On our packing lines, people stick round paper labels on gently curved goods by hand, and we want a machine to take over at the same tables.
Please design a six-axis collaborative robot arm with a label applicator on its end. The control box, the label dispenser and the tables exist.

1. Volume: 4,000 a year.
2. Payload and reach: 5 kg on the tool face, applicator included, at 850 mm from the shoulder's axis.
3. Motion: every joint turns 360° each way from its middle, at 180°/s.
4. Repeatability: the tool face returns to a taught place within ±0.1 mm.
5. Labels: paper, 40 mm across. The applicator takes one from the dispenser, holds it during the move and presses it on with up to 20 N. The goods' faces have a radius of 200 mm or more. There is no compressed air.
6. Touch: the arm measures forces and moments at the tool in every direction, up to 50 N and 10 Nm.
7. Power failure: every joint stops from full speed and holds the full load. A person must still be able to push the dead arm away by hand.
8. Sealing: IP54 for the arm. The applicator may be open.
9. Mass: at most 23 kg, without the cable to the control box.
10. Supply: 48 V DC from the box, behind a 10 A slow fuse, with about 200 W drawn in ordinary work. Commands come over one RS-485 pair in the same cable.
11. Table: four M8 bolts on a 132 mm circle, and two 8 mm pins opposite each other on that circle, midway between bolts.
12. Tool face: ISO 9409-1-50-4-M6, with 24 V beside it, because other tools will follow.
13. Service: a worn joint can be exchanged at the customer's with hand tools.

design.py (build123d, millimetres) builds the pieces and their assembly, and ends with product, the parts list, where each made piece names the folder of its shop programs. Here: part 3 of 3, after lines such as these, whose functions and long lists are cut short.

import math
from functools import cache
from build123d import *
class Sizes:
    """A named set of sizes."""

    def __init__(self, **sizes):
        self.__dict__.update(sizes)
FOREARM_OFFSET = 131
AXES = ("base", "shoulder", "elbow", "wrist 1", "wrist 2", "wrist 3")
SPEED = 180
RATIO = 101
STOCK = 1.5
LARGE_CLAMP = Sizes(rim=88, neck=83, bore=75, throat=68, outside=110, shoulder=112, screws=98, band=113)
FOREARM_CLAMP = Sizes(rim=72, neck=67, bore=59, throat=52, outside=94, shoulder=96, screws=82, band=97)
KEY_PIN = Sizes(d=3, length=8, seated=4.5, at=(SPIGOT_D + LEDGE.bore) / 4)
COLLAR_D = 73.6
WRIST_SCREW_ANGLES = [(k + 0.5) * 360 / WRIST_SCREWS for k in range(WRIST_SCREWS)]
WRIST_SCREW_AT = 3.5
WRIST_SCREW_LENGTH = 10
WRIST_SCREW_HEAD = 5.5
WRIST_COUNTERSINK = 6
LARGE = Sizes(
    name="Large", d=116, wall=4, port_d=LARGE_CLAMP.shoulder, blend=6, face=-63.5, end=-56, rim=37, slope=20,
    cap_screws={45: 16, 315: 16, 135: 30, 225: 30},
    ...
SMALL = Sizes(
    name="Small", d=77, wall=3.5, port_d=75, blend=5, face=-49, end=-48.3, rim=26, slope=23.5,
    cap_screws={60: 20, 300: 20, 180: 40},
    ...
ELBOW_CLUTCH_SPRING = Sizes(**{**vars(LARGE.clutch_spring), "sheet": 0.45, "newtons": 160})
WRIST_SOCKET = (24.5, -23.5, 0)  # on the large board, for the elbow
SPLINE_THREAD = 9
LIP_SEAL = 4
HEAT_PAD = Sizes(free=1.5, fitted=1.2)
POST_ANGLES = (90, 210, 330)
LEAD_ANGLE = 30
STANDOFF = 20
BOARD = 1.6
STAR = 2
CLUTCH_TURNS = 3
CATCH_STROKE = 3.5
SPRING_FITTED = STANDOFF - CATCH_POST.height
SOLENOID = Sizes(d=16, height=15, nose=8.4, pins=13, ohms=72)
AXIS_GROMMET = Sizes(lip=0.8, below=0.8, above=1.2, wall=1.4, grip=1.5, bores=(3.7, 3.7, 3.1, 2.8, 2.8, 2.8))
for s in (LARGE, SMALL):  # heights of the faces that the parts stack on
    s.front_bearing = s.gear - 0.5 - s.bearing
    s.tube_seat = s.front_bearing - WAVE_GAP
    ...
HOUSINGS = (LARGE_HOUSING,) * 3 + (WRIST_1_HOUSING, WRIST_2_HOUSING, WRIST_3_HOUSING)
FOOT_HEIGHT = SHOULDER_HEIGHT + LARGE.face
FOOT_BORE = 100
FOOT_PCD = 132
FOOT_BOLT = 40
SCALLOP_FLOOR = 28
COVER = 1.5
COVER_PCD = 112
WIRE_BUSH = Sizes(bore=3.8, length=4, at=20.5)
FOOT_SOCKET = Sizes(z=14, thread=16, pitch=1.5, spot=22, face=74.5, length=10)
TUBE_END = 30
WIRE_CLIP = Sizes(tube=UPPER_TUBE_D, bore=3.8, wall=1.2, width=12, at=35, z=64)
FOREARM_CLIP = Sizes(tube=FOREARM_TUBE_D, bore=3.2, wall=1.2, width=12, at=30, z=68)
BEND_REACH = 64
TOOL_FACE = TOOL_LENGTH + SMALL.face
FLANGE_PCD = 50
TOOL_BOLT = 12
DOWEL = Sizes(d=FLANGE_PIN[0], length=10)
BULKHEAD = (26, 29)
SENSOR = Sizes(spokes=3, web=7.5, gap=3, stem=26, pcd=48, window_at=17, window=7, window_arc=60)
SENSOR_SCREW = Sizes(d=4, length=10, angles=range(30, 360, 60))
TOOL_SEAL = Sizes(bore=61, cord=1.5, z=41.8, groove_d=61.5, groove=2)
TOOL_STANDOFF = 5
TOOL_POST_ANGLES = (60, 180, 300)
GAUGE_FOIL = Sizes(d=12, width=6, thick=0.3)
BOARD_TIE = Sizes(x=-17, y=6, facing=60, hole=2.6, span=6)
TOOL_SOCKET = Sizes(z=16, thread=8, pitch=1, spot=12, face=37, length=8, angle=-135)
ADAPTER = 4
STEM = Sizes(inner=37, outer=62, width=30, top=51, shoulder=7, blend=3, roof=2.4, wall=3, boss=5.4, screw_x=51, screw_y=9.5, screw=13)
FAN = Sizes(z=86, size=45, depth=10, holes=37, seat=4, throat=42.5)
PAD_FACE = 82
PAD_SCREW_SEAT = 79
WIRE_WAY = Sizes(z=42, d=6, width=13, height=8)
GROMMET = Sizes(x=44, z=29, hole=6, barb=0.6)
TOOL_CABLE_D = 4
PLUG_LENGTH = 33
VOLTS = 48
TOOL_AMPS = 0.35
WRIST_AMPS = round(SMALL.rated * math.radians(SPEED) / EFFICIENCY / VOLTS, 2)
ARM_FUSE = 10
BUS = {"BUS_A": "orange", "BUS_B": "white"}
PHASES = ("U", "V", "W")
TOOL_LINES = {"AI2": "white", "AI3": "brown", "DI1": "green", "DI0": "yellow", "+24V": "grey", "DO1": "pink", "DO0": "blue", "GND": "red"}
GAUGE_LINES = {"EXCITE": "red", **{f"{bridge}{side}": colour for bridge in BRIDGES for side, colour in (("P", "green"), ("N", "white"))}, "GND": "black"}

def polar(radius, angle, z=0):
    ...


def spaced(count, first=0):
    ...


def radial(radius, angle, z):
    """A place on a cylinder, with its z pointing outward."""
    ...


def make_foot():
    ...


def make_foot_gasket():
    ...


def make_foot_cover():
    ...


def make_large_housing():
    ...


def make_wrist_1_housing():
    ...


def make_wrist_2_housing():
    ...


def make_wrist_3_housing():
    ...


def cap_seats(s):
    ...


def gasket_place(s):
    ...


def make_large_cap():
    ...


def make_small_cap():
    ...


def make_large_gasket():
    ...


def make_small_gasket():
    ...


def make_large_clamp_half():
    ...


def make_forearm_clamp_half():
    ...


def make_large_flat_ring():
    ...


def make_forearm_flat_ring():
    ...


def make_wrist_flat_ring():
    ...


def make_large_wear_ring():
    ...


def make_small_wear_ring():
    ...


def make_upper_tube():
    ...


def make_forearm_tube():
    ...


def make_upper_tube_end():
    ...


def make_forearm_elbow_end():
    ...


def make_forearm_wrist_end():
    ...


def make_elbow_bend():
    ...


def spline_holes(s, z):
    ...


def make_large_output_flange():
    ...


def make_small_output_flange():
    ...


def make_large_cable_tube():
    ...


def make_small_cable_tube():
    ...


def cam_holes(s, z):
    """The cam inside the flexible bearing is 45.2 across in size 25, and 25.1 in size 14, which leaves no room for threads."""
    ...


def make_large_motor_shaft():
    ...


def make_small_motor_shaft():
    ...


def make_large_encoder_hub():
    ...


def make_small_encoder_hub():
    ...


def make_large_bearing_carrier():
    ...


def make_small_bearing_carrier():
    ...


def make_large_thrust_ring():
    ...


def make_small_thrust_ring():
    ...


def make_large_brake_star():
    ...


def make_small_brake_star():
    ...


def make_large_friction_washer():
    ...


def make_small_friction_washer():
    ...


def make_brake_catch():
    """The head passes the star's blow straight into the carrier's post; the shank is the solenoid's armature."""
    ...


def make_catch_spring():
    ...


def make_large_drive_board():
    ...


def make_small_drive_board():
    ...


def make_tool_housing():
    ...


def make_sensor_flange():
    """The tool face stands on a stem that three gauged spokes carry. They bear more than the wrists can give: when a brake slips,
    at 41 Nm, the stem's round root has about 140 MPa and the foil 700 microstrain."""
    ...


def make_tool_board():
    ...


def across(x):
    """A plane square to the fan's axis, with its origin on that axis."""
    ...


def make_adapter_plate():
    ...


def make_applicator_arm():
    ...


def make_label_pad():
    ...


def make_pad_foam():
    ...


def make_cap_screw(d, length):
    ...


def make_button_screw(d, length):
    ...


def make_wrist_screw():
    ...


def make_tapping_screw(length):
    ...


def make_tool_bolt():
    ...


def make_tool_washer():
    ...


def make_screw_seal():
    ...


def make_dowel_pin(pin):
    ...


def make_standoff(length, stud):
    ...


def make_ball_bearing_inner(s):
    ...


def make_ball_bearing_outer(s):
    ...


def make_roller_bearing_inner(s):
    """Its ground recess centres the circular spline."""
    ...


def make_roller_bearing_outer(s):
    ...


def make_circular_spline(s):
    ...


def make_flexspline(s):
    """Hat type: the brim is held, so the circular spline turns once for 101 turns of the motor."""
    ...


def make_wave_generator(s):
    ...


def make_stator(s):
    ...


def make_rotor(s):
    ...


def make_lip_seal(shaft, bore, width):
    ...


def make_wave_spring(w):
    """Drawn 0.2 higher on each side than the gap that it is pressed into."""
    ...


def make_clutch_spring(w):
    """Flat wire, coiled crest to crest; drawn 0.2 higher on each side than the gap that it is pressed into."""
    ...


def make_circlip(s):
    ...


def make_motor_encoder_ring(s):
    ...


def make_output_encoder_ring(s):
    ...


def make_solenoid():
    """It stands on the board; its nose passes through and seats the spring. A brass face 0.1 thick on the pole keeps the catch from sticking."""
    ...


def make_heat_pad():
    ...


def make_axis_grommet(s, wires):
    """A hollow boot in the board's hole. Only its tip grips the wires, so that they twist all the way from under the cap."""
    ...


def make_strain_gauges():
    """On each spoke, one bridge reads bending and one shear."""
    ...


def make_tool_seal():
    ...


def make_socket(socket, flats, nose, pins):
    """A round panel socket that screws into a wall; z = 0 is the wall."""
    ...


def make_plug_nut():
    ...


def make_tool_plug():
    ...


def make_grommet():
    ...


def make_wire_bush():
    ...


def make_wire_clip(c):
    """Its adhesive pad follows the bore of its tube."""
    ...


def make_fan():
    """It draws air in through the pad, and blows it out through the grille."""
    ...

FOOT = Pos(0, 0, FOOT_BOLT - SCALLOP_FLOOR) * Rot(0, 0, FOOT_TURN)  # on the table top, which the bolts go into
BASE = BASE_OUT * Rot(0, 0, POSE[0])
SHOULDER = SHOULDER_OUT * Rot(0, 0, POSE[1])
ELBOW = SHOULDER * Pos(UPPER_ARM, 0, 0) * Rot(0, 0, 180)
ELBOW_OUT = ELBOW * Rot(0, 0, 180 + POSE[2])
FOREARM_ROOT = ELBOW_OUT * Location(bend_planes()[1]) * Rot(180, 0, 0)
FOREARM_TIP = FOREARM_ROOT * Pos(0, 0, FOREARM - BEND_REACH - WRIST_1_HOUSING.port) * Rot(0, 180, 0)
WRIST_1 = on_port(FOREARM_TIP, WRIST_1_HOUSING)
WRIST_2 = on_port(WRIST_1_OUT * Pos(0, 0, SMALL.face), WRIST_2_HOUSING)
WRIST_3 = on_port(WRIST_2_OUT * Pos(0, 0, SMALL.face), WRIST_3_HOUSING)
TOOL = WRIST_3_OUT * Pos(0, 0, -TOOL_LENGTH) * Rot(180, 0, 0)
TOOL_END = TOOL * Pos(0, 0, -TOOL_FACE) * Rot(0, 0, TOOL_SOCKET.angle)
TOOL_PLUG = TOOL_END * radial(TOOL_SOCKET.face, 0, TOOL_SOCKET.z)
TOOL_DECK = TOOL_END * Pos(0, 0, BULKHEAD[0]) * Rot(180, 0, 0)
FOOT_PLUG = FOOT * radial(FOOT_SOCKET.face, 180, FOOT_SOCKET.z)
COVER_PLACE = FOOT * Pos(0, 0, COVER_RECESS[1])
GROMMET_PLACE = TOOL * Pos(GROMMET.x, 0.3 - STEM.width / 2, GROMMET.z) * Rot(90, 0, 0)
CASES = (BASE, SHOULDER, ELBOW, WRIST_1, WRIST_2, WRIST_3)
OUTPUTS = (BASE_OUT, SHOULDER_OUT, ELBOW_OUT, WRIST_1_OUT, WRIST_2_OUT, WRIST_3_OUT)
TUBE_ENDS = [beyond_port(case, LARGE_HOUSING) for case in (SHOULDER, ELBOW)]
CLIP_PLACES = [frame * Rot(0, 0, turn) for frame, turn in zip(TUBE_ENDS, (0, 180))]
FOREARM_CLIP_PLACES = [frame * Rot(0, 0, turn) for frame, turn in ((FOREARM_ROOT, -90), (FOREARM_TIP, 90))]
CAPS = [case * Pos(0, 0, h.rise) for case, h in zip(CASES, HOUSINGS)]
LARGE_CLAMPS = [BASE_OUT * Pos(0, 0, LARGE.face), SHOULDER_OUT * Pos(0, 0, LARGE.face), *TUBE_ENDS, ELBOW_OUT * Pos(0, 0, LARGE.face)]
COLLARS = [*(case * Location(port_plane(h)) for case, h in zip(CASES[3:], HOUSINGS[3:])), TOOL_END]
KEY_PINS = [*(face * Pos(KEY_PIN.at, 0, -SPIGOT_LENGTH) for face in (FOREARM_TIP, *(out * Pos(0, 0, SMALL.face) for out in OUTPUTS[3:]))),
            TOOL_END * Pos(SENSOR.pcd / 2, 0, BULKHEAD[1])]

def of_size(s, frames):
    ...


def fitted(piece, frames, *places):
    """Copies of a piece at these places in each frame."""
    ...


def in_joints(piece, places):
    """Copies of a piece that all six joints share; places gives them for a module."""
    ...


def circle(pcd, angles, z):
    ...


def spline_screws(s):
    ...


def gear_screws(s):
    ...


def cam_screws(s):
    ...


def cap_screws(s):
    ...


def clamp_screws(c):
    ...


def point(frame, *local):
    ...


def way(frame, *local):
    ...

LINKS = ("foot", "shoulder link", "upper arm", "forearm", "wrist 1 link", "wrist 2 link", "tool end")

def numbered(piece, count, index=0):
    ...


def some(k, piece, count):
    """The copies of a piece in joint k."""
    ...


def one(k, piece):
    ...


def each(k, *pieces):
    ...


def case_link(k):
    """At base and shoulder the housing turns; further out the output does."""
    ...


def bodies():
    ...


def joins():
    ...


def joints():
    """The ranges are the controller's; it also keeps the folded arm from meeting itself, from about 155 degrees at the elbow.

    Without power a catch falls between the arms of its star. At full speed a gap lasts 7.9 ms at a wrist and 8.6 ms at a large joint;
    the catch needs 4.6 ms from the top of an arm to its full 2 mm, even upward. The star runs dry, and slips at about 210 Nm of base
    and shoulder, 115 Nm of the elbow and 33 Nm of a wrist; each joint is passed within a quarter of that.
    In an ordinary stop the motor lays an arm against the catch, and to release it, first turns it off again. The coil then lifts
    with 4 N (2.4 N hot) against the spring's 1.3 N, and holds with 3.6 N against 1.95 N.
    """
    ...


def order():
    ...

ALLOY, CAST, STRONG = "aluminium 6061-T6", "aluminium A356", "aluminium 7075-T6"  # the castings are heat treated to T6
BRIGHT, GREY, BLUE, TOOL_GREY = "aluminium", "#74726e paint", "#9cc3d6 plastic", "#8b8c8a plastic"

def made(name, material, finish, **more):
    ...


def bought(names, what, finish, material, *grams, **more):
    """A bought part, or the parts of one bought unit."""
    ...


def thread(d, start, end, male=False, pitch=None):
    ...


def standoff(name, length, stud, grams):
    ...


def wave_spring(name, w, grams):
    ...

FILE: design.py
def clutch_spring(name, w, grams):
    return bought([name], f"crest-to-crest wave spring {w.bore}x{w.d}x{w.sheet}, {CLUTCH_TURNS} turns, {w.free} high, {w.newtons} N at {w.fitted}",
                  "blackened steel", "spring steel", grams, flexible=True)


def axis_grommet(name, k, grams):
    return bought([name], f"slit conical strain relief grommet {AXIS_GROMMET.bores[k]} x {HOUSINGS[k].module.tube_id}", "black rubber", "rubber EPDM", grams)


def module_pieces(s):
    n = s.name

    def by_size(large, small):
        return large if s is LARGE else small

    gear = (f"strain wave reducer unit, high-torque hat type, size {by_size(25, 14)}, {RATIO - 1}:1 ({RATIO}:1 at the circular spline), "
            f"centred on its preloaded crossed roller bearing {s.roller_id}x{s.roller_od}")
    motor = f"frameless servo motor {s.stator_od} x {s.stack}, 48 V, {by_size('1.4 Nm, 2.4 Nm peak', '0.3 Nm, 0.6 Nm peak')}, 3100 rpm"
    balls = by_size("ball bearing 6806-2RS C3 30x42x7", "ball bearing 6803-2RS C3 17x26x5")  # the front one shuts the gear's grease in
    return {
        **made(f"{n} cap", "PC-ABS", BLUE), **made(f"{n} gasket", "foam", "grey foam"),
        **made(f"{n} wear ring", "PTFE", "grey plastic"), **made(f"{n} output flange", STRONG, BRIGHT),
        **made(f"{n} cable tube", ALLOY, BRIGHT), **made(f"{n} motor shaft", "steel C45", "steel"),
        **made(f"{n} bearing carrier", "aluminium A380", BRIGHT), **made(f"{n} thrust ring", "sintered bronze", "bronze"),
        **made(f"{n} brake star", "steel C45", "blackened steel"), **made(f"{n} friction washer", "steel C45", "blackened steel"),
        **made(f"{n} drive board", "FR4", "green plastic"), **made(f"{n} encoder hub", "steel C45", "blackened steel"),
        **bought([f"{n} circular spline", f"{n} flexspline"], gear, "steel", "steel", *by_size((190, 105), (43, 40))),
        **bought([f"{n} wave generator"], gear, "steel", "steel", by_size(125, 21), threads=[
            thread(s.cam_screw, *ends) for ends in zip(cam_holes(s, s.cam_top), cam_holes(s, s.gear + 0.5))]),
        **bought([f"{n} roller bearing inner"], gear, "steel", "steel", by_size(385, 115), threads=[
            thread(s.screw, *ends) for ends in zip(spline_holes(s, s.ring), spline_holes(s, s.ring + SPLINE_THREAD))]),
        **bought([f"{n} roller bearing outer"], gear, "steel", "steel", by_size(440, 125)),
        **bought([f"{n} tube bearing inner", f"{n} tube bearing outer"], f"ball bearing {by_size('6704-ZZ 20x27x4', '6701-ZZ 12x18x4')}",
                 "steel", "steel", *by_size((2.3, 3.6), (1.2, 1.9))),
        **bought([f"{n} stator"], motor, "copper", "steel", by_size(480, 150)), **bought([f"{n} rotor"], motor, "nickel", "steel", by_size(215, 42)),
        **{name: entry for end in ("front", "rear") for name, entry in bought(
            [f"{n} {end} bearing inner", f"{n} {end} bearing outer"], balls, "steel", "steel", *by_size((9, 16), (3, 5))).items()},
        **bought([f"{n} output seal"], f"rotary shaft seal NBR {s.flange_d}x{s.seal_od}x{s.seal}, moulded to order",
                 "black rubber", "rubber NBR", by_size(22, 7)),
        **bought([f"{n} input seal"], f"rotary shaft seal NBR {s.lip_seat}x{s.lip_seal_od}x{LIP_SEAL}", "black rubber", "rubber NBR", by_size(3, 1.5)),
        **clutch_spring(f"{n} wave spring", s.clutch_spring, by_size(8, 1.4)), **axis_grommet(f"{n} axis grommet", *by_size((0, 0.9), (3, 0.6))),
        **wave_spring(f"{n} bearing spring", s.bearing_spring, by_size(2.1, 0.5)),
        **bought([f"{n} circlip"], f"circlip DIN 471 {s.journal}x{s.clip}", "blackened steel", "spring steel", by_size(3.3, 1), flexible=True),
        **bought([f"{n} motor encoder ring"], f"magnetic encoder ring {s.motor_ring.bore} x {s.motor_ring.d}, {s.motor_ring.pairs} pole pairs",
                 "dark grey plastic", "ferrite", by_size(9, 5)),
        **bought([f"{n} output encoder ring"], f"absolute magnetic encoder ring {s.output_ring.d} on a steel carrier, nonius tracks of "
                 f"{s.output_ring.pairs} and {s.output_ring.pairs - 1} pole pairs", "dark grey plastic", "steel", by_size(9, 8)),
        f"{n} short cap screw": {"bought": f"ISO4762 M3x{min(s.cap_screws.values())}", "finish": "stainless steel"},
        f"{n} long cap screw": {"bought": f"ISO4762 M3x{max(s.cap_screws.values())}", "finish": "stainless steel"},
        f"{n} gear screw": {"bought": f"ISO4762 M{s.screw}x{s.screw_length}"},
        f"{n} spline screw": {"bought": f"ISO4762 M{s.screw}x{s.spline_screw_length}"}}


def pieces():
    found = made("Foot", ALLOY, BRIGHT)
    for name in ("Large housing", "Wrist 1 housing", "Wrist 2 housing", "Wrist 3 housing", "Elbow bend"):
        found |= made(name, CAST, GREY)
    for name in ("Upper tube", "Upper tube end", "Forearm tube", "Forearm elbow end", "Forearm wrist end", "Tool housing"):
        found |= made(name, ALLOY, BRIGHT)
    for name in ("Large clamp half", "Forearm clamp half"):
        found |= made(name, STRONG, BRIGHT)
    for name in ("Large flat ring", "Forearm flat ring", "Wrist flat ring"):
        found |= made(name, "rubber NBR", "black rubber")
    screws = {"Cover screw": "ISO7380 M3x8", "Board screw": "ISO7380 M3x6", "Key pin": f"ISO2338 {KEY_PIN.d}x{KEY_PIN.length}",
              "Tool board screw": "ISO7380 M3x5", "Tool bolt": f"ISO4017 M6x{TOOL_BOLT}", "Tool washer": "ISO7089 M6",
              "Dowel pin": f"ISO2338 6x{DOWEL.length}", "Stem screw": f"TAPPING 2.9x{STEM.screw}", "Pad screw": "TAPPING 2.9x19"}
    return {
        **found, **module_pieces(LARGE), **module_pieces(SMALL),
        **{name: {"bought": what, "finish": "stainless steel"} for name, what in screws.items()},
        **clutch_spring("Elbow wave spring", ELBOW_CLUTCH_SPRING, 6.5), **axis_grommet("Elbow axis grommet", 2, 0.9),
        **bought(["Large heat pad"], f"thermal gap pad 3 W/mK, {HEAT_PAD.free} thick, die cut", "grey rubber", "silicone", 1.5),
        "Large cam screw": {"bought": f"ISO4762 M{LARGE.cam_screw}x{LARGE.cam_screw_length}"},
        "Sensor screw": {"bought": f"ISO4762 M{SENSOR_SCREW.d}x{SENSOR_SCREW.length}"},
        "Clamp screw": {"bought": "ISO4762 M5x20", "finish": "zinc steel"},
        "Foot bolt": {"bought": f"ISO7380 M8x{FOOT_BOLT}", "finish": "zinc steel", "hosted": True},
        "Tool seal": {"bought": f"ORING {TOOL_SEAL.bore}x{TOOL_SEAL.cord}"},
        **made("Foot gasket", "foam", "grey foam"),
        **made("Foot cover", "aluminium 5052-H32", BRIGHT), **made("Brake catch", "case-hardening steel 16MnCr5", "nickel"),
        **made("Catch spring", "spring steel", "steel"), **made("Sensor flange", STRONG, BRIGHT), **made("Tool board", "FR4", "green plastic"),
        **made("Adapter plate", STRONG, BRIGHT), **made("Applicator arm", "PBT-GF30", TOOL_GREY),
        **made("Label pad", "ABS", TOOL_GREY), **made("Pad foam", "foam", "grey foam"),
        **standoff("Board standoff", STANDOFF, 10, 4.5), **standoff("Tool standoff", TOOL_STANDOFF, 8, 1.3),
        **bought(["Wrist screw"], f"countersunk six-lobe screw ISO 14581 M3x{WRIST_SCREW_LENGTH}", "steel", "steel", 0.6,
                 threads=[thread(3, (0, 0, -1.3), (0, 0, -WRIST_SCREW_LENGTH), True)]),
        **bought(["Brake solenoid"], f"pull solenoid coil {SOLENOID.d} x {SOLENOID.height} with conical pole, {SOLENOID.ohms} ohm, board mount, "
                 "1 W holding, pulled in at 48 V for 0.1 s", "steel", "steel", 17),
        **bought(["Strain gauges"], "strain gauge foil, six full bridges of 1000 ohm", "#c98a2b plastic", "polyimide", 0.2),
        **bought(["Foot socket"], "panel socket M17 8-pin, 8 A a pin, with leads, thread M16x1.5", "nickel", "brass", 30,
                 threads=[thread(FOOT_SOCKET.thread, (0, 0, 0), (0, 0, -FOOT_SOCKET.length), True, FOOT_SOCKET.pitch)]),
        **bought(["Tool socket"], "panel socket M8 8-pin with leads", "nickel", "brass", 5, threads=[
            thread(TOOL_SOCKET.thread, start, end, True, TOOL_SOCKET.pitch) for start, end in (((0, 0, 0), (0, 0, -TOOL_SOCKET.length)), ((0, 0, 2), (0, 0, 7)))]),
        **bought(["Plug nut"], "moulded cable plug M8 8-pin", "nickel", "brass", 2, threads=[thread(TOOL_SOCKET.thread, (0, 0, 2.5), (0, 0, 7), pitch=TOOL_SOCKET.pitch)]),
        **bought(["Tool plug"], "moulded cable plug M8 8-pin", "black plastic", "TPU", 3),
        **bought(["Screw seal"], "self-retaining polyamide sealing washer M3", "white plastic", "PA6", 0.01),
        **bought(["Wire clip"], "self-adhesive cable clip for 4 mm", "white plastic", "PA6", 0.6),
        **bought(["Forearm clip"], "self-adhesive cable clip for 3 mm", "white plastic", "PA6", 0.5),
        **bought(["Wire bush"], "slit sealing insert for an M16 gland, 4 mm", "black rubber", "rubber NBR", 1),
        **bought(["Grommet"], f"snap-in strain relief grommet {TOOL_CABLE_D} x {GROMMET.hole}", "grey rubber", "rubber EPDM", 0.3),
        **bought(["Fan"], "axial fan 45 x 45 x 10, 24 V 2 W", "black plastic", "PBT", 18)}

# ---------------------------------------------------------------- Wiring
#
# Supply rails
#   +48V   control box, through the foot socket; 4.2 A as a rule, 12 A for seconds, behind the box's 10 A slow fuse; goes on from board to board,
#          each with a suppressor, on three AWG22 wires and three 6 A contacts a pole. The box holds the dump for braking energy;
#          its cable's screen earths the foot through the socket's shell. From the elbow on, two wires and contacts a pole lie
#          behind that board's 6 A slow fuse F1: 3.4 A with all wrists at their rating and the tool on, 8.2 A for a second at their peaks
#   +12V   step-down converter on each drive board, 0.6 A, which the second processor enables; gate drivers
#   +5V    step-down converter on each board, 0.6 A; encoders, regulators
#   +3V3   regulator on each board; processors, bus driver, current amplifiers
#   +3V0   filter and low-noise regulator U6 on the tool board; gauges (2.1 V behind a resistor), and their converter's analogue side and reference
#   +24V   step-down converter on the tool board, 0.6 A; pin 5 of the tool socket
# Loads and sensors
#   six motors       three half bridges on the joint's own board, J3, motor leads; 8.6 A rms, which is 12 A in one phase at standstill,
#                    on 15 A contacts and AWG16; wrists 1 A and 2.6 A peak
#   phase currents   a shunt under each half bridge, read at both its pads by amplifiers U4, U6 and U8: 60 mV/A, wrists 200 mV/A
#   six brakes       transistors Q7 and Q8 in series, one for each processor; 0.67 A for 0.1 s, then pulsed at 18%, 1 W
#   twelve encoders  chips U13 (output, absolute, 19 bits) and U14 (motor) under that board; both processors read both
#   force sensor     six bridges on converter U7 of the tool board, J3, gauge leads; three forces and three moments
#   fan              sinking output DO0 of the tool board, J2, socket leads, fan cable
#   stop button      on the pendant; the control box slows the arm, has the brakes set and cuts +48V
# Either processor of a joint drops its catch and stops its bridges if the two disagree, the bus falls silent or the rail leaves
# 42 to 53 V. A motor makes 42 V at most, so a falling arm neither holds its brakes off nor pumps the rail up.
# All boards listen on one twisted RS-485 pair with plugs of its own. The supply wires lie loose beside it, so that each takes a
# joint's turn by itself. From mid-range that is 360 degrees each way, over 124 mm of axis in a large joint and 105 mm in a wrist,
# and a slack loop beyond the cable tube.

EITHER = "like sockets carry the same nets on the same pins, so a swap does no harm"
SIDES = (1.5, -1.5)  # supply and bus lie side by side


def board_end(k, ref, **more):
    return {"board": one(k, "drive board"), "ref": ref, **more}


def axis_end(k, after):
    """The supply and bus plugs whose wires go down the cable tube, the grommet that holds them, and their two ways."""
    s, case, grommet = HOUSINGS[k].module, CASES[k], one(k, "axis grommet")
    ref, socket = ("J6", WRIST_SOCKET) if AXES[k] == "elbow" else ("J1", s.axis_socket)
    tip = s.board + BOARD + s.boot
    bows = [(x / 2, y / 2, tip + 3.5) for x, y, _ in (socket, s.axis_bus_socket)]
    if k < 2:
        bows[0] = (-6, 0, tip + 5)
    bend = [(-14, 30 - FOREARM_OFFSET), (12, -5 - FOREARM_OFFSET), (BEND_REACH, -FOREARM_OFFSET)] if AXES[k] == "elbow" else []
    down = [(0, s.deck), (0, s.web), (0, s.face - s.hub), *bend]
    return Sizes(ends=[board_end(k, plug, keyed=EITHER, after=after) for plug in (ref, "J4")],
                 holds={"grommet": {"by": grommet, "at": point(case, 0, 0, tip - AXIS_GROMMET.grip / 2), "along": way(case, 0, 0, -1), "after": grommet}},
                 ways=[[point(case, *bow), "grommet", *[point(OUTPUTS[k], x + side, 0, z + side) for x, z in down]] for bow, side in zip(bows, SIDES)])


def port_end(k, after, tied=True):
    """The plugs whose wires pass the board's flat into the port; they are tied to a standoff before the board goes on."""
    s, case = HOUSINGS[k].module, CASES[k]
    reach, angle = (47, -23) if s is LARGE else (32, -20)
    tie = {"tie": some(k, "Board standoff", 3)[-1], "at": point(case, *polar(reach, angle, s.deck + STANDOFF / 2)), "along": way(case, 0, 0, -1)}
    edge, below = (point(case, *polar(s.board_flat + 6, turn, z)) for turn, z in ((-8, s.board), (-3, s.carrier)))
    slack, apart = (((51, -21, 7), (51, -9, -6)), -2) if s is LARGE else (((35, -25, 7), (35, -14, -2)), 2)
    loops = [[point(case, *polar(r, turn + apart * side, z + 1.5 * side)) for r, turn, z in slack] for side in SIDES]
    return Sizes(ends=[board_end(k, plug, keyed=EITHER, after=after) for plug in ("J2", "J5")], holds={"tie": tie} if tied else {},
                 ways=[[edge, "tie", *loop] if tied else [edge, below] for loop in loops])


def foot_end():
    back = FOOT_PLUG * Pos(0, 0, -FOOT_SOCKET.length) * Rot(0, 180, 0)
    loop = ((-FOOT_BORE / 4, FOOT_SOCKET.z + 1), (12, FOOT_SOCKET.z + 12), (8, FOOT_HEIGHT * 0.6))
    return Sizes(ends=[{"by": "lead", **outlet("Foot socket-1", back * Pos(-side / 2, 0), 1.4)} for side in SIDES],
                 holds={"bush": {"by": "Wire bush-1", "at": point(FOOT_PLUG, 0, 0, -WIRE_BUSH.at), "along": way(FOOT_PLUG, 0, 0, -1)}},
                 ways=[["bush", *[point(FOOT, x, -1.5 * side, z) for x, z in loop]] for side in SIDES])


def tool_end():
    """The wires are tied through the tool board, and lie in a loop over it."""
    top = TOOL_DECK * Pos(0, 0, TOOL_STANDOFF + BOARD)
    loops = (((-18, -2, 5), (-13, -8, 6), (-6, -7, 5)), ((-20, -3, 4), (-14, -11, 6), (-4, -9, 5)))
    return Sizes(ends=[{"board": "Tool board-1", "ref": plug} for plug in ("J1", "J4")], pins=(1, 2, 4, 5),
                 holds={"tie": {"tie": "Tool board-1", "at": point(top, BOARD_TIE.x, BOARD_TIE.y, 1.6), "along": way(top, *polar(1, BOARD_TIE.facing))}},
                 ways=[["tie", *[point(top, *p) for p in loop]] for loop in loops])


def clips(piece, c, frames):
    return {name: {"by": clip, "at": point(frame, 0, c.at, c.z), "along": way(frames[0], 0, 0, 1)}
            for name, clip, frame in zip(("lower", "upper"), numbered(piece, 2), frames)}


def link_wires(name, after, first, second, supply, lengths, plus="+48V", **between):
    """Supply and bus from one board to the next. supply: wires a pole, their size and the amps; lengths: the free ones of each, from hold to hold."""
    count, size, amps = supply
    kinds = {"supply": [(net, f"AWG{size} PTFE flex {colour}", round(amps / count, 2)) for net, colour in [(plus, "red")] * count + [("GND", "black")] * count],
             "bus": [(net, f"AWG26 PTFE flex {colour}", 0.05) for net, colour in BUS.items()]}
    found, pins = [], getattr(second, "pins", range(1, 2 * count + 1))
    for n, (kind, wires) in enumerate(kinds.items()):
        run, free = [], iter(lengths[n])
        for place in ("a", *first.ways[n], *between, *second.ways[n][::-1]):
            run += [place, next(free)] if isinstance(place, str) else [place]
        found.append({"name": f"{name} {kind}", "after": after, "ends": {"a": first.ends[n], "b": second.ends[n]},
                      "holds": first.holds | between | second.holds, "runs": [{"via": [*run, "b"], "cover": "twisted"} if kind == "bus" else [*run, "b"]],
                      "wires": [[net, f"a.{k + 1}", f"b.{pins[k]}", *wire] for k, (net, *wire) in enumerate(wires)]})
    return found


def leads(name, after, unit, plug, places, colours, size, amps, length):
    """The wires that a unit comes with, in a plug."""
    return {"name": name, "after": after, "ends": {"a": {"by": "lead", **unit}, "b": plug}, "runs": [["a", length, *places, "b"]],
            "wires": [[net, f"a.{n}", f"b.{n}", f"{size} {colour}", amps] for n, (net, colour) in enumerate(colours.items(), 1)]}


def outlet(copy, frame, pitch):
    """Wires that leave along a frame's z, in a row along its y."""
    return {"on": copy, "at": point(frame, 0, 0, 0), "out": way(frame, 0, 0, 1), "row": way(frame, 0, 1, 0), "pitch": pitch}


def motor_leads(k):
    s, case = HOUSINGS[k].module, CASES[k]
    size, pitch, amps, length, edge = ("AWG16 PTFE flex", 2.4, 12, 60, 8) if s is LARGE else ("AWG22 silicone", 1.8, 2, 65, LEAD_ANGLE)
    winding = case * radial(s.stator_od / 2 - STOCK - 0.7, LEAD_ANGLE, s.stator + s.stack + s.winding / 2)
    places = [point(case, *polar(s.board_flat + 6, angle, z)) for angle, z in ((LEAD_ANGLE, s.deck), (edge, s.board))]
    return leads(f"{AXES[k].capitalize()} motor leads", one(k, "stator"), outlet(one(k, "stator"), winding, pitch),
                 board_end(k, "J3", after=f"@{AXES[k]} board"), places, dict(zip(PHASES, ("yellow", "green", "blue"))), size, amps, length)


def socket_leads():
    """They reach well out of the housing's mouth, where their contacts are put into the plug."""
    back = TOOL_PLUG * Pos(0, 0, -TOOL_SOCKET.length) * Rot(0, 180, 0)
    bow = [point(TOOL_DECK, *polar(21, angle, TOOL_STANDOFF + BOARD + 6)) for angle in (-30, -80)]
    return leads("Socket leads", "Tool socket-1", outlet("Tool socket-1", back, 0.75),
                 {"board": "Tool board-1", "ref": "J2", "fitted_in_place": True}, bow, TOOL_LINES, "AWG30 PTFE", 0.3, 55)


def gauge_leads():
    """They come in their plug, and are bonded to the flange, so that no pull reaches the foil. The board is plugged on
    outside the housing, and the slack coils under it."""
    foil = TOOL_END * Pos(0, 0, BULKHEAD[1] - GAUGE_FOIL.thick) * Rot(180, 0, 0)
    between_spokes = foil * Rot(0, 0, 180 / SENSOR.spokes)
    coil = [point(foil, *polar(reach, angle, 3)) for reach, angle in ((16.5, 20), (16.5, -30), (15, -75), (9, -115))]
    return {**leads("Gauge leads", "Strain gauges-1", outlet("Strain gauges-1", between_spokes * Pos(-2, 0, 0) * Rot(0, 50, 0), 0.8),
                    {"board": "Tool board-1", "ref": "J3"}, ["bond", 70, *coil], GAUGE_LINES, "AWG32 PTFE", 0.02, 13),
            "holds": {"bond": {"by": "glue", "on": "Sensor flange-1", "at": point(between_spokes, 10, 0, 1.3), "along": way(between_spokes, 1, 0, 0)}}}


def fan_cable():
    inside = GROMMET_PLACE * Pos(0, 0, -11)
    loop = [(-56, -67, -21), (-42, -88, -11), (-14, -101, 0), (12, -97, 11), (34, -77, 19), (45, -42, 25)]
    tunnel = [(STEM.outer - 2 * STEM.wall, 0, WIRE_WAY.z - 1), (STEM.outer + 3, 0, WIRE_WAY.z + 5)]
    fan = TOOL * Pos(STEM.outer + FAN.seat + 0.8, 0, FAN.z - FAN.size / 2) * Rot(180, 0, 0)
    return {"name": "Fan cable", "after": "Fan-1",
            "ends": {"plug": {"on": "Tool socket-1", "drawn": "Tool plug-1", "by": "M8 8", "at": point(TOOL_PLUG, 0, 0, PLUG_LENGTH),
                              "out": way(TOOL_PLUG, 0, 0, 1), "after": "Tool plug-1"},
                     "strip": {"by": "strip", "body": LINKS[-1], "at": point(inside, 0, 0, 0), "along": way(inside, 0, 0, -1)},
                     "fan": {"by": "solder", **outlet("Fan-1", fan, 1.6)}},
            "holds": {"grommet": {"by": "Grommet-1", "at": point(GROMMET_PLACE, 0, 0, -STEM.wall / 2), "along": way(inside, 0, 0, -1)}},
            "runs": [["plug", 206, *[point(TOOL, *p) for p in loop], "grommet", 9.5, "strip"], ["strip", 47, *[point(TOOL, *p) for p in tunnel], "fan"]],
            "cables": [{"kind": "2x0.25 white cable", "d": TOOL_CABLE_D, "from": "plug", "to": "strip",
                        "cores": [["+24V", "5", "1", "brown", 0.1], ["DO0", "7", "2", "blue", 0.1]]}],
            "wires": [["+24V", "strip.1", "fan.1", "0.25 mm2 brown", 0.1], ["DO0", "strip.2", "fan.2", "0.25 mm2 blue", 0.1]]}


def harnesses():
    """Each harness is fixed in its own sub-assembly; its free plugs pass the cable tube one by one as that is joined to the arm."""
    def tied(k):
        return some(k, "Board standoff", 3)[-1]

    def feeds(wrists):
        return wrists * WRIST_AMPS + TOOL_AMPS

    arm, inlet = (3, 22, ARM_FUSE), WIRE_BUSH.at - FOOT_SOCKET.length
    return [
        *link_wires("Foot", "Wire bush-1", foot_end(), axis_end(0, "@base module"), arm, ((inlet, 270, 33), (inlet, 266, 32))),
        *link_wires("Shoulder", tied(0), port_end(0, "@base board"), axis_end(1, "@shoulder module"), arm, ((54, 192, 33), (36, 198, 32))),
        *link_wires("Upper arm", "Wire clip-2", port_end(1, "@upper tube", False), port_end(2, "@elbow module", False), arm,
                    ((150, 148.2, 150), (150, 148.2, 150)), **clips("Wire clip", WIRE_CLIP, CLIP_PLACES)),
        *link_wires("Forearm", "Forearm clip-2", axis_end(2, "@forearm tube"), port_end(3, "@wrist 1 module", False), (2, 22, feeds(3)),
                    ((44, 328, 142, 145), (32, 334, 142, 140)), "+48V_FUSED>+48V", **clips("Forearm clip", FOREARM_CLIP, FOREARM_CLIP_PLACES)),
        *link_wires("Wrist 1", tied(4), axis_end(3, "@wrist 2 module"), port_end(4, "@wrist 2 board"), (2, 24, feeds(2)), ((32, 165, 43), (30, 171, 35))),
        *link_wires("Wrist 2", tied(5), axis_end(4, "@wrist 3 module"), port_end(5, "@wrist 3 board"), (2, 24, feeds(1)), ((32, 145, 43), (30, 150, 35))),
        *link_wires("Wrist 3", "Tool socket-1", axis_end(5, "@tool flange"), tool_end(), (2, 24, feeds(0)), ((32, 144, 16), (29, 147, 22))),
        *map(motor_leads, range(len(AXES))), socket_leads(), gauge_leads(), fan_cable()]


SHOW = [{"move": dict(zip(AXES, angles)), "seconds": seconds} for angles, seconds in (
    ((6, -1, 4, 1, -4, 5), 0.5),  # the pad lifts off the work
    ((-106, -14, 9, 43, -62, 275), 2.4),  # the arm swings round, and holds the pad over the dispenser
    ((-106, -12, -2, 33, -62, 275), 0.5),  # down to the label, which the fan sucks on
    ((-106, -14, 9, 43, -62, 275), 0.5),
    ((6, -1, 4, 1, -4, -85), 3.1),  # back to the work; wrist 3 keeps within half a turn of its middle
    ((0, 0, 0, 0, 0, 0), 0.8))]  # the label is turned upright and pressed on

if __name__ == "__main__":
    large, small = of_size(LARGE, CASES), of_size(SMALL, CASES)
    large_out, small_out = of_size(LARGE, OUTPUTS), of_size(SMALL, OUTPUTS)
    both_halves = (Location(), Rot(0, 0, 180))
    clamp_screw = make_cap_screw(5, 20)
    countersunk = COLLAR_D / 2 - (WRIST_COUNTERSINK - WRIST_SCREW_HEAD) / 2
    assembly = Compound(children=[
        FOOT * make_foot(),  # Foot-1
        COVER_PLACE * make_foot_gasket(),  # Foot gasket-1
        COVER_PLACE * Pos(0, 0, -COVER) * make_foot_cover(),  # Foot cover-1
        *fitted(make_button_screw(3, 8), [COVER_PLACE * Rot(180, 0, 0)], *circle(COVER_PCD, spaced(4, 45), COVER)),  # Cover screw
        *fitted(make_button_screw(8, FOOT_BOLT), [FOOT], *circle(FOOT_PCD, spaced(4, 45), SCALLOP_FLOOR)),  # Foot bolt
        FOOT_PLUG * make_socket(FOOT_SOCKET, 18, 16, 8),  # Foot socket-1
        FOOT_PLUG * Pos(0, 0, -WIRE_BUSH.at) * make_wire_bush(),  # Wire bush-1
        *fitted(make_large_housing(), large),  # Large housing
        WRIST_1 * make_wrist_1_housing(),  # Wrist 1 housing-1
        WRIST_2 * make_wrist_2_housing(),  # Wrist 2 housing-1
        WRIST_3 * make_wrist_3_housing(),  # Wrist 3 housing-1
        *fitted(make_upper_tube_end(), TUBE_ENDS),  # Upper tube end
        TUBE_ENDS[0] * Pos(0, 0, TUBE_END) * make_upper_tube(),  # Upper tube-1
        *fitted(make_wire_clip(WIRE_CLIP), CLIP_PLACES, Pos(0, 0, WIRE_CLIP.z)),  # Wire clip
        ELBOW_OUT * make_elbow_bend(),  # Elbow bend-1
        FOREARM_ROOT * make_forearm_elbow_end(),  # Forearm elbow end-1
        FOREARM_ROOT * Pos(0, 0, TUBE_END) * make_forearm_tube(),  # Forearm tube-1
        FOREARM_TIP * make_forearm_wrist_end(),  # Forearm wrist end-1
        *fitted(make_wire_clip(FOREARM_CLIP), FOREARM_CLIP_PLACES, Pos(0, 0, FOREARM_CLIP.z)),  # Forearm clip
        *fitted(make_dowel_pin(KEY_PIN), KEY_PINS, Pos(0, 0, KEY_PIN.seated - KEY_PIN.length)),  # Key pin
        *fitted(make_large_clamp_half(), LARGE_CLAMPS, *both_halves),  # Large clamp half
        *fitted(make_forearm_clamp_half(), [FOREARM_ROOT], *both_halves),  # Forearm clamp half
        *fitted(clamp_screw, LARGE_CLAMPS, *clamp_screws(LARGE_CLAMP)),  # Clamp screw
        *fitted(clamp_screw, [FOREARM_ROOT], *clamp_screws(FOREARM_CLAMP)),  # Clamp screw
        *fitted(make_large_flat_ring(), LARGE_CLAMPS),  # Large flat ring
        FOREARM_ROOT * make_forearm_flat_ring(),  # Forearm flat ring-1
        *fitted(make_wrist_flat_ring(), COLLARS, Pos(0, 0, WRIST_SCREW_AT)),  # Wrist flat ring
        *fitted(make_wrist_screw(), COLLARS, *[radial(countersunk, angle, WRIST_SCREW_AT) for angle in WRIST_SCREW_ANGLES]),  # Wrist screw
        *fitted(make_large_output_flange(), large_out),  # Large output flange
        *fitted(make_large_cable_tube(), large_out),  # Large cable tube
        *fitted(make_wave_spring(LARGE.bearing_spring), large_out, Pos(0, 0, LARGE.tube_seat)),  # Large bearing spring
        *fitted(make_circular_spline(LARGE), large_out),  # Large circular spline
        *fitted(make_roller_bearing_inner(LARGE), large_out),  # Large roller bearing inner
        *fitted(make_roller_bearing_outer(LARGE), large),  # Large roller bearing outer
        *fitted(make_cap_screw(LARGE.screw, LARGE.spline_screw_length), large_out, *spline_screws(LARGE)),  # Large spline screw
        *fitted(make_cap_screw(LARGE.screw, LARGE.screw_length), large, *gear_screws(LARGE)),  # Large gear screw
        *fitted(make_flexspline(LARGE), large),  # Large flexspline
        *fitted(make_wave_generator(LARGE), large),  # Large wave generator
        *fitted(make_cap_screw(LARGE.cam_screw, LARGE.cam_screw_length), large, *cam_screws(LARGE)),  # Large cam screw
        *fitted(make_large_motor_shaft(), large),  # Large motor shaft
        *fitted(make_ball_bearing_inner(LARGE), large, Pos(0, 0, LARGE.front_bearing)),  # Large front bearing inner
        *fitted(make_ball_bearing_outer(LARGE), large, Pos(0, 0, LARGE.front_bearing)),  # Large front bearing outer
        *fitted(make_ball_bearing_inner(LARGE), large, Pos(0, 0, LARGE.thrust - LARGE.bearing)),  # Large rear bearing inner
        *fitted(make_ball_bearing_outer(LARGE), large, Pos(0, 0, LARGE.thrust - LARGE.bearing)),  # Large rear bearing outer
        *fitted(make_lip_seal(LARGE.flange_d, LARGE.seal_od, LARGE.seal), large, Pos(0, 0, LARGE.seal_top - LARGE.seal)),  # Large output seal
        *fitted(make_lip_seal(LARGE.lip_seat, LARGE.lip_seal_od, LIP_SEAL), large, Pos(0, 0, LARGE.input_seal) * Rot(180, 0, 0)),  # Large input seal
        *fitted(make_large_wear_ring(), large),  # Large wear ring
        *fitted(make_stator(LARGE), large),  # Large stator
        *fitted(make_rotor(LARGE), large),  # Large rotor
        *fitted(make_large_bearing_carrier(), large),  # Large bearing carrier
        *fitted(make_large_thrust_ring(), large, Pos(0, 0, LARGE.thrust)),  # Large thrust ring
        *fitted(make_large_brake_star(), large, Pos(0, 0, LARGE.star)),  # Large brake star
        *fitted(make_large_friction_washer(), large, *[Pos(0, 0, z) for z in LARGE.washers]),  # Large friction washer
        *fitted(make_clutch_spring(LARGE.clutch_spring), [BASE, SHOULDER], Pos(0, 0, LARGE.clutch)),  # Large wave spring
        ELBOW * Pos(0, 0, LARGE.clutch) * make_clutch_spring(ELBOW_CLUTCH_SPRING),  # Elbow wave spring-1
        *fitted(make_circlip(LARGE), large, Pos(0, 0, LARGE.circlip)),  # Large circlip
        *fitted(make_large_encoder_hub(), large),  # Large encoder hub
        *fitted(make_ball_bearing_inner(LARGE.tube_bearing), large, Pos(0, 0, LARGE.tube_shoulder)),  # Large tube bearing inner
        *fitted(make_ball_bearing_outer(LARGE.tube_bearing), large, Pos(0, 0, LARGE.tube_shoulder)),  # Large tube bearing outer
        *fitted(make_motor_encoder_ring(LARGE), large),  # Large motor encoder ring
        *fitted(make_output_encoder_ring(LARGE), large_out),  # Large output encoder ring
        *fitted(make_large_drive_board(), large, Pos(0, 0, LARGE.board)),  # Large drive board
        *fitted(make_heat_pad(), large, Pos(0, 0, LARGE.board - HEAT_PAD.fitted)),  # Large heat pad
        *fitted(make_axis_grommet(LARGE, AXIS_GROMMET.bores[0]), [BASE, SHOULDER], Pos(0, 0, LARGE.board)),  # Large axis grommet
        ELBOW * Pos(0, 0, LARGE.board) * make_axis_grommet(LARGE, AXIS_GROMMET.bores[2]),  # Elbow axis grommet-1
        *fitted(make_large_gasket(), of_size(LARGE, CAPS), gasket_place(LARGE)),  # Large gasket
        *fitted(make_large_cap(), of_size(LARGE, CAPS)),  # Large cap
        *fitted(make_small_output_flange(), small_out),  # Small output flange
        *fitted(make_small_cable_tube(), small_out),  # Small cable tube
        *fitted(make_wave_spring(SMALL.bearing_spring), small_out, Pos(0, 0, SMALL.tube_seat)),  # Small bearing spring
        *fitted(make_circular_spline(SMALL), small_out),  # Small circular spline
        *fitted(make_roller_bearing_inner(SMALL), small_out),  # Small roller bearing inner
        *fitted(make_roller_bearing_outer(SMALL), small),  # Small roller bearing outer
        *fitted(make_cap_screw(SMALL.screw, SMALL.spline_screw_length), small_out, *spline_screws(SMALL)),  # Small spline screw
        *fitted(make_cap_screw(SMALL.screw, SMALL.screw_length), small, *gear_screws(SMALL)),  # Small gear screw
        *fitted(make_flexspline(SMALL), small),  # Small flexspline
        *fitted(make_wave_generator(SMALL), small),  # Small wave generator
        *fitted(make_small_motor_shaft(), small),  # Small motor shaft
        *fitted(make_ball_bearing_inner(SMALL), small, Pos(0, 0, SMALL.front_bearing)),  # Small front bearing inner
        *fitted(make_ball_bearing_outer(SMALL), small, Pos(0, 0, SMALL.front_bearing)),  # Small front bearing outer
        *fitted(make_ball_bearing_inner(SMALL), small, Pos(0, 0, SMALL.thrust - SMALL.bearing)),  # Small rear bearing inner
        *fitted(make_ball_bearing_outer(SMALL), small, Pos(0, 0, SMALL.thrust - SMALL.bearing)),  # Small rear bearing outer
        *fitted(make_lip_seal(SMALL.flange_d, SMALL.seal_od, SMALL.seal), small, Pos(0, 0, SMALL.seal_top - SMALL.seal)),  # Small output seal
        *fitted(make_lip_seal(SMALL.lip_seat, SMALL.lip_seal_od, LIP_SEAL), small, Pos(0, 0, SMALL.input_seal) * Rot(180, 0, 0)),  # Small input seal
        *fitted(make_small_wear_ring(), small),  # Small wear ring
        *fitted(make_stator(SMALL), small),  # Small stator
        *fitted(make_rotor(SMALL), small),  # Small rotor
        *fitted(make_small_bearing_carrier(), small),  # Small bearing carrier
        *fitted(make_small_thrust_ring(), small, Pos(0, 0, SMALL.thrust)),  # Small thrust ring
        *fitted(make_small_brake_star(), small, Pos(0, 0, SMALL.star)),  # Small brake star
        *fitted(make_small_friction_washer(), small, Pos(0, 0, SMALL.star + STAR)),  # Small friction washer
        *fitted(make_clutch_spring(SMALL.clutch_spring), small, Pos(0, 0, SMALL.clutch)),  # Small wave spring
        *fitted(make_circlip(SMALL), small, Pos(0, 0, SMALL.circlip)),  # Small circlip
        *fitted(make_small_encoder_hub(), small),  # Small encoder hub
        *fitted(make_ball_bearing_inner(SMALL.tube_bearing), small, Pos(0, 0, SMALL.tube_shoulder)),  # Small tube bearing inner
        *fitted(make_ball_bearing_outer(SMALL.tube_bearing), small, Pos(0, 0, SMALL.tube_shoulder)),  # Small tube bearing outer
        *fitted(make_motor_encoder_ring(SMALL), small),  # Small motor encoder ring
        *fitted(make_output_encoder_ring(SMALL), small_out),  # Small output encoder ring
        *fitted(make_small_drive_board(), small, Pos(0, 0, SMALL.board)),  # Small drive board
        *fitted(make_axis_grommet(SMALL, AXIS_GROMMET.bores[3]), small, Pos(0, 0, SMALL.board)),  # Small axis grommet
        *fitted(make_small_gasket(), of_size(SMALL, CAPS), gasket_place(SMALL)),  # Small gasket
        *fitted(make_small_cap(), of_size(SMALL, CAPS)),  # Small cap
        *in_joints(make_brake_catch(), lambda s: [Pos(0, s.catch_y, s.deck + CATCH_STROKE)]),  # Brake catch
        *in_joints(make_catch_spring(), lambda s: [Pos(0, s.catch_y, s.board - SPRING_FITTED)]),  # Catch spring
        *in_joints(make_solenoid(), lambda s: [Pos(0, s.catch_y, s.board + BOARD)]),  # Brake solenoid
        *in_joints(make_standoff(STANDOFF, 10), lambda s: circle(s.post_pcd, POST_ANGLES, s.deck)),  # Board standoff
        *in_joints(make_button_screw(3, 6), lambda s: circle(s.post_pcd, POST_ANGLES, s.board + BOARD)),  # Board screw
        *fitted(make_cap_screw(3, min(LARGE.cap_screws.values())), of_size(LARGE, CAPS), *cap_screws(LARGE)[:2]),  # Large short cap screw
        *fitted(make_cap_screw(3, max(LARGE.cap_screws.values())), of_size(LARGE, CAPS), *cap_screws(LARGE)[2:]),  # Large long cap screw
        *fitted(make_cap_screw(3, min(SMALL.cap_screws.values())), of_size(SMALL, CAPS), *cap_screws(SMALL)[:2]),  # Small short cap screw
        *fitted(make_cap_screw(3, max(SMALL.cap_screws.values())), of_size(SMALL, CAPS), *cap_screws(SMALL)[2:]),  # Small long cap screw
        *fitted(make_screw_seal(), of_size(LARGE, CAPS), *map(Pos, cap_seats(LARGE))),  # Screw seal
        *fitted(make_screw_seal(), of_size(SMALL, CAPS), *map(Pos, cap_seats(SMALL))),  # Screw seal
        TOOL_END * make_tool_housing(),  # Tool housing-1
        TOOL_END * make_sensor_flange(),  # Sensor flange-1
        TOOL_END * Pos(0, 0, BULKHEAD[1]) * make_strain_gauges(),  # Strain gauges-1
        TOOL_END * Pos(0, 0, TOOL_SEAL.z) * make_tool_seal(),  # Tool seal-1
        *fitted(make_cap_screw(SENSOR_SCREW.d, SENSOR_SCREW.length), [TOOL_DECK], *circle(SENSOR.pcd, SENSOR_SCREW.angles, 0)),  # Sensor screw
        *fitted(make_standoff(TOOL_STANDOFF, 8), [TOOL_DECK], *circle(SENSOR.pcd, TOOL_POST_ANGLES, 0)),  # Tool standoff
        TOOL_DECK * Pos(0, 0, TOOL_STANDOFF) * make_tool_board(),  # Tool board-1
        *fitted(make_button_screw(3, 5), [TOOL_DECK], *circle(SENSOR.pcd, TOOL_POST_ANGLES, TOOL_STANDOFF + BOARD)),  # Tool board screw
        TOOL_PLUG * make_socket(TOOL_SOCKET, 10, 7, 8),  # Tool socket-1
        TOOL_PLUG * make_plug_nut(),  # Plug nut-1
        TOOL_PLUG * make_tool_plug(),  # Tool plug-1
        TOOL_END * Pos(FLANGE_PCD / 2, 0, TOOL_FACE + ADAPTER - DOWEL.length) * make_dowel_pin(DOWEL),  # Dowel pin-1
        TOOL * make_adapter_plate(),  # Adapter plate-1
        *fitted(make_tool_washer(), [TOOL], *circle(FLANGE_PCD, spaced(4), ADAPTER)),  # Tool washer
        *fitted(make_tool_bolt(), [TOOL], *circle(FLANGE_PCD, spaced(4), ADAPTER + 1.6)),  # Tool bolt
        TOOL * make_applicator_arm(),  # Applicator arm-1
        *fitted(make_tapping_screw(STEM.screw), [TOOL * Rot(180, 0, 0)], Pos(STEM.screw_x, STEM.screw_y), Pos(STEM.screw_x, -STEM.screw_y)),  # Stem screw
        GROMMET_PLACE * make_grommet(),  # Grommet-1
        TOOL * Location(across(STEM.outer + FAN.seat)) * make_fan(),  # Fan-1
        TOOL * make_label_pad(),  # Label pad-1
        *fitted(make_tapping_screw(19), [TOOL * Location(across(PAD_SCREW_SEAT))], *GridLocations(FAN.holes, FAN.holes, 2, 2)),  # Pad screw
        TOOL * Location(across(PAD_FACE)) * make_pad_foam(),  # Pad foam-1
    ])

    MODULES = [(k, axis, h.module) for k, (axis, h) in enumerate(zip(AXES, HOUSINGS))]
    product = {
        "name": "Six-axis collaborative arm with label applicator",
        "yearly": 4000,
        "pieces": pieces(),
        "bodies": bodies(),
        "joins": joins(),
        "joints": joints(),
        "couples": [{"follows": f"{axis} rotor", "drive": axis, "ratio": -RATIO if k < 2 else RATIO, "unit": True,
                     "between": each(k, "wave generator", "flexspline" if k < 2 else "circular spline")} for k, axis, _ in MODULES],
        "drives": [{"joint": axis, "by": each(k, "stator", "rotor"), "rated": s.rated, "peak": s.peak, "speed": SPEED, "brake": True}
                   for k, axis, s in MODULES],
        "stops": [{"joint": f"{axis} catch", "at": at, "between": each(k, "Brake catch", piece)}
                  for k, axis, _ in MODULES for at, piece in ((0, "Brake solenoid"), (-CATCH_STROKE, "bearing carrier"))],
        "springs": [{"copy": one(k, "Catch spring"), "from": [case_link(k), point(CASES[k], 0, s.catch_y, s.board)],
                     "to": [f"{axis} catch", point(CASES[k], 0, s.catch_y, s.board - SPRING_FITTED)]} for k, axis, s in MODULES],
        "tools": [{"on": "Sensor flange-1", "at": point(TOOL, 0, 0, 0), "payload_kg": 5}],
        "harnesses": harnesses(),
        "order": order(),
        "show": SHOW,
        "stands": False,
        "part_of": "labelling cell, to whose table it is bolted",
        "mounted": ["Foot-1", *numbered("Foot bolt", 4)],
        "spec": {"grams": 20800,
                 "volts": VOLTS, "watts": 200,
                 "ip": 54,  # of the arm; the applicator's fan is open
                 "mates": [["Foot-1", "PCD 132"], ["Sensor flange-1", "PCD 50"]]},
    }
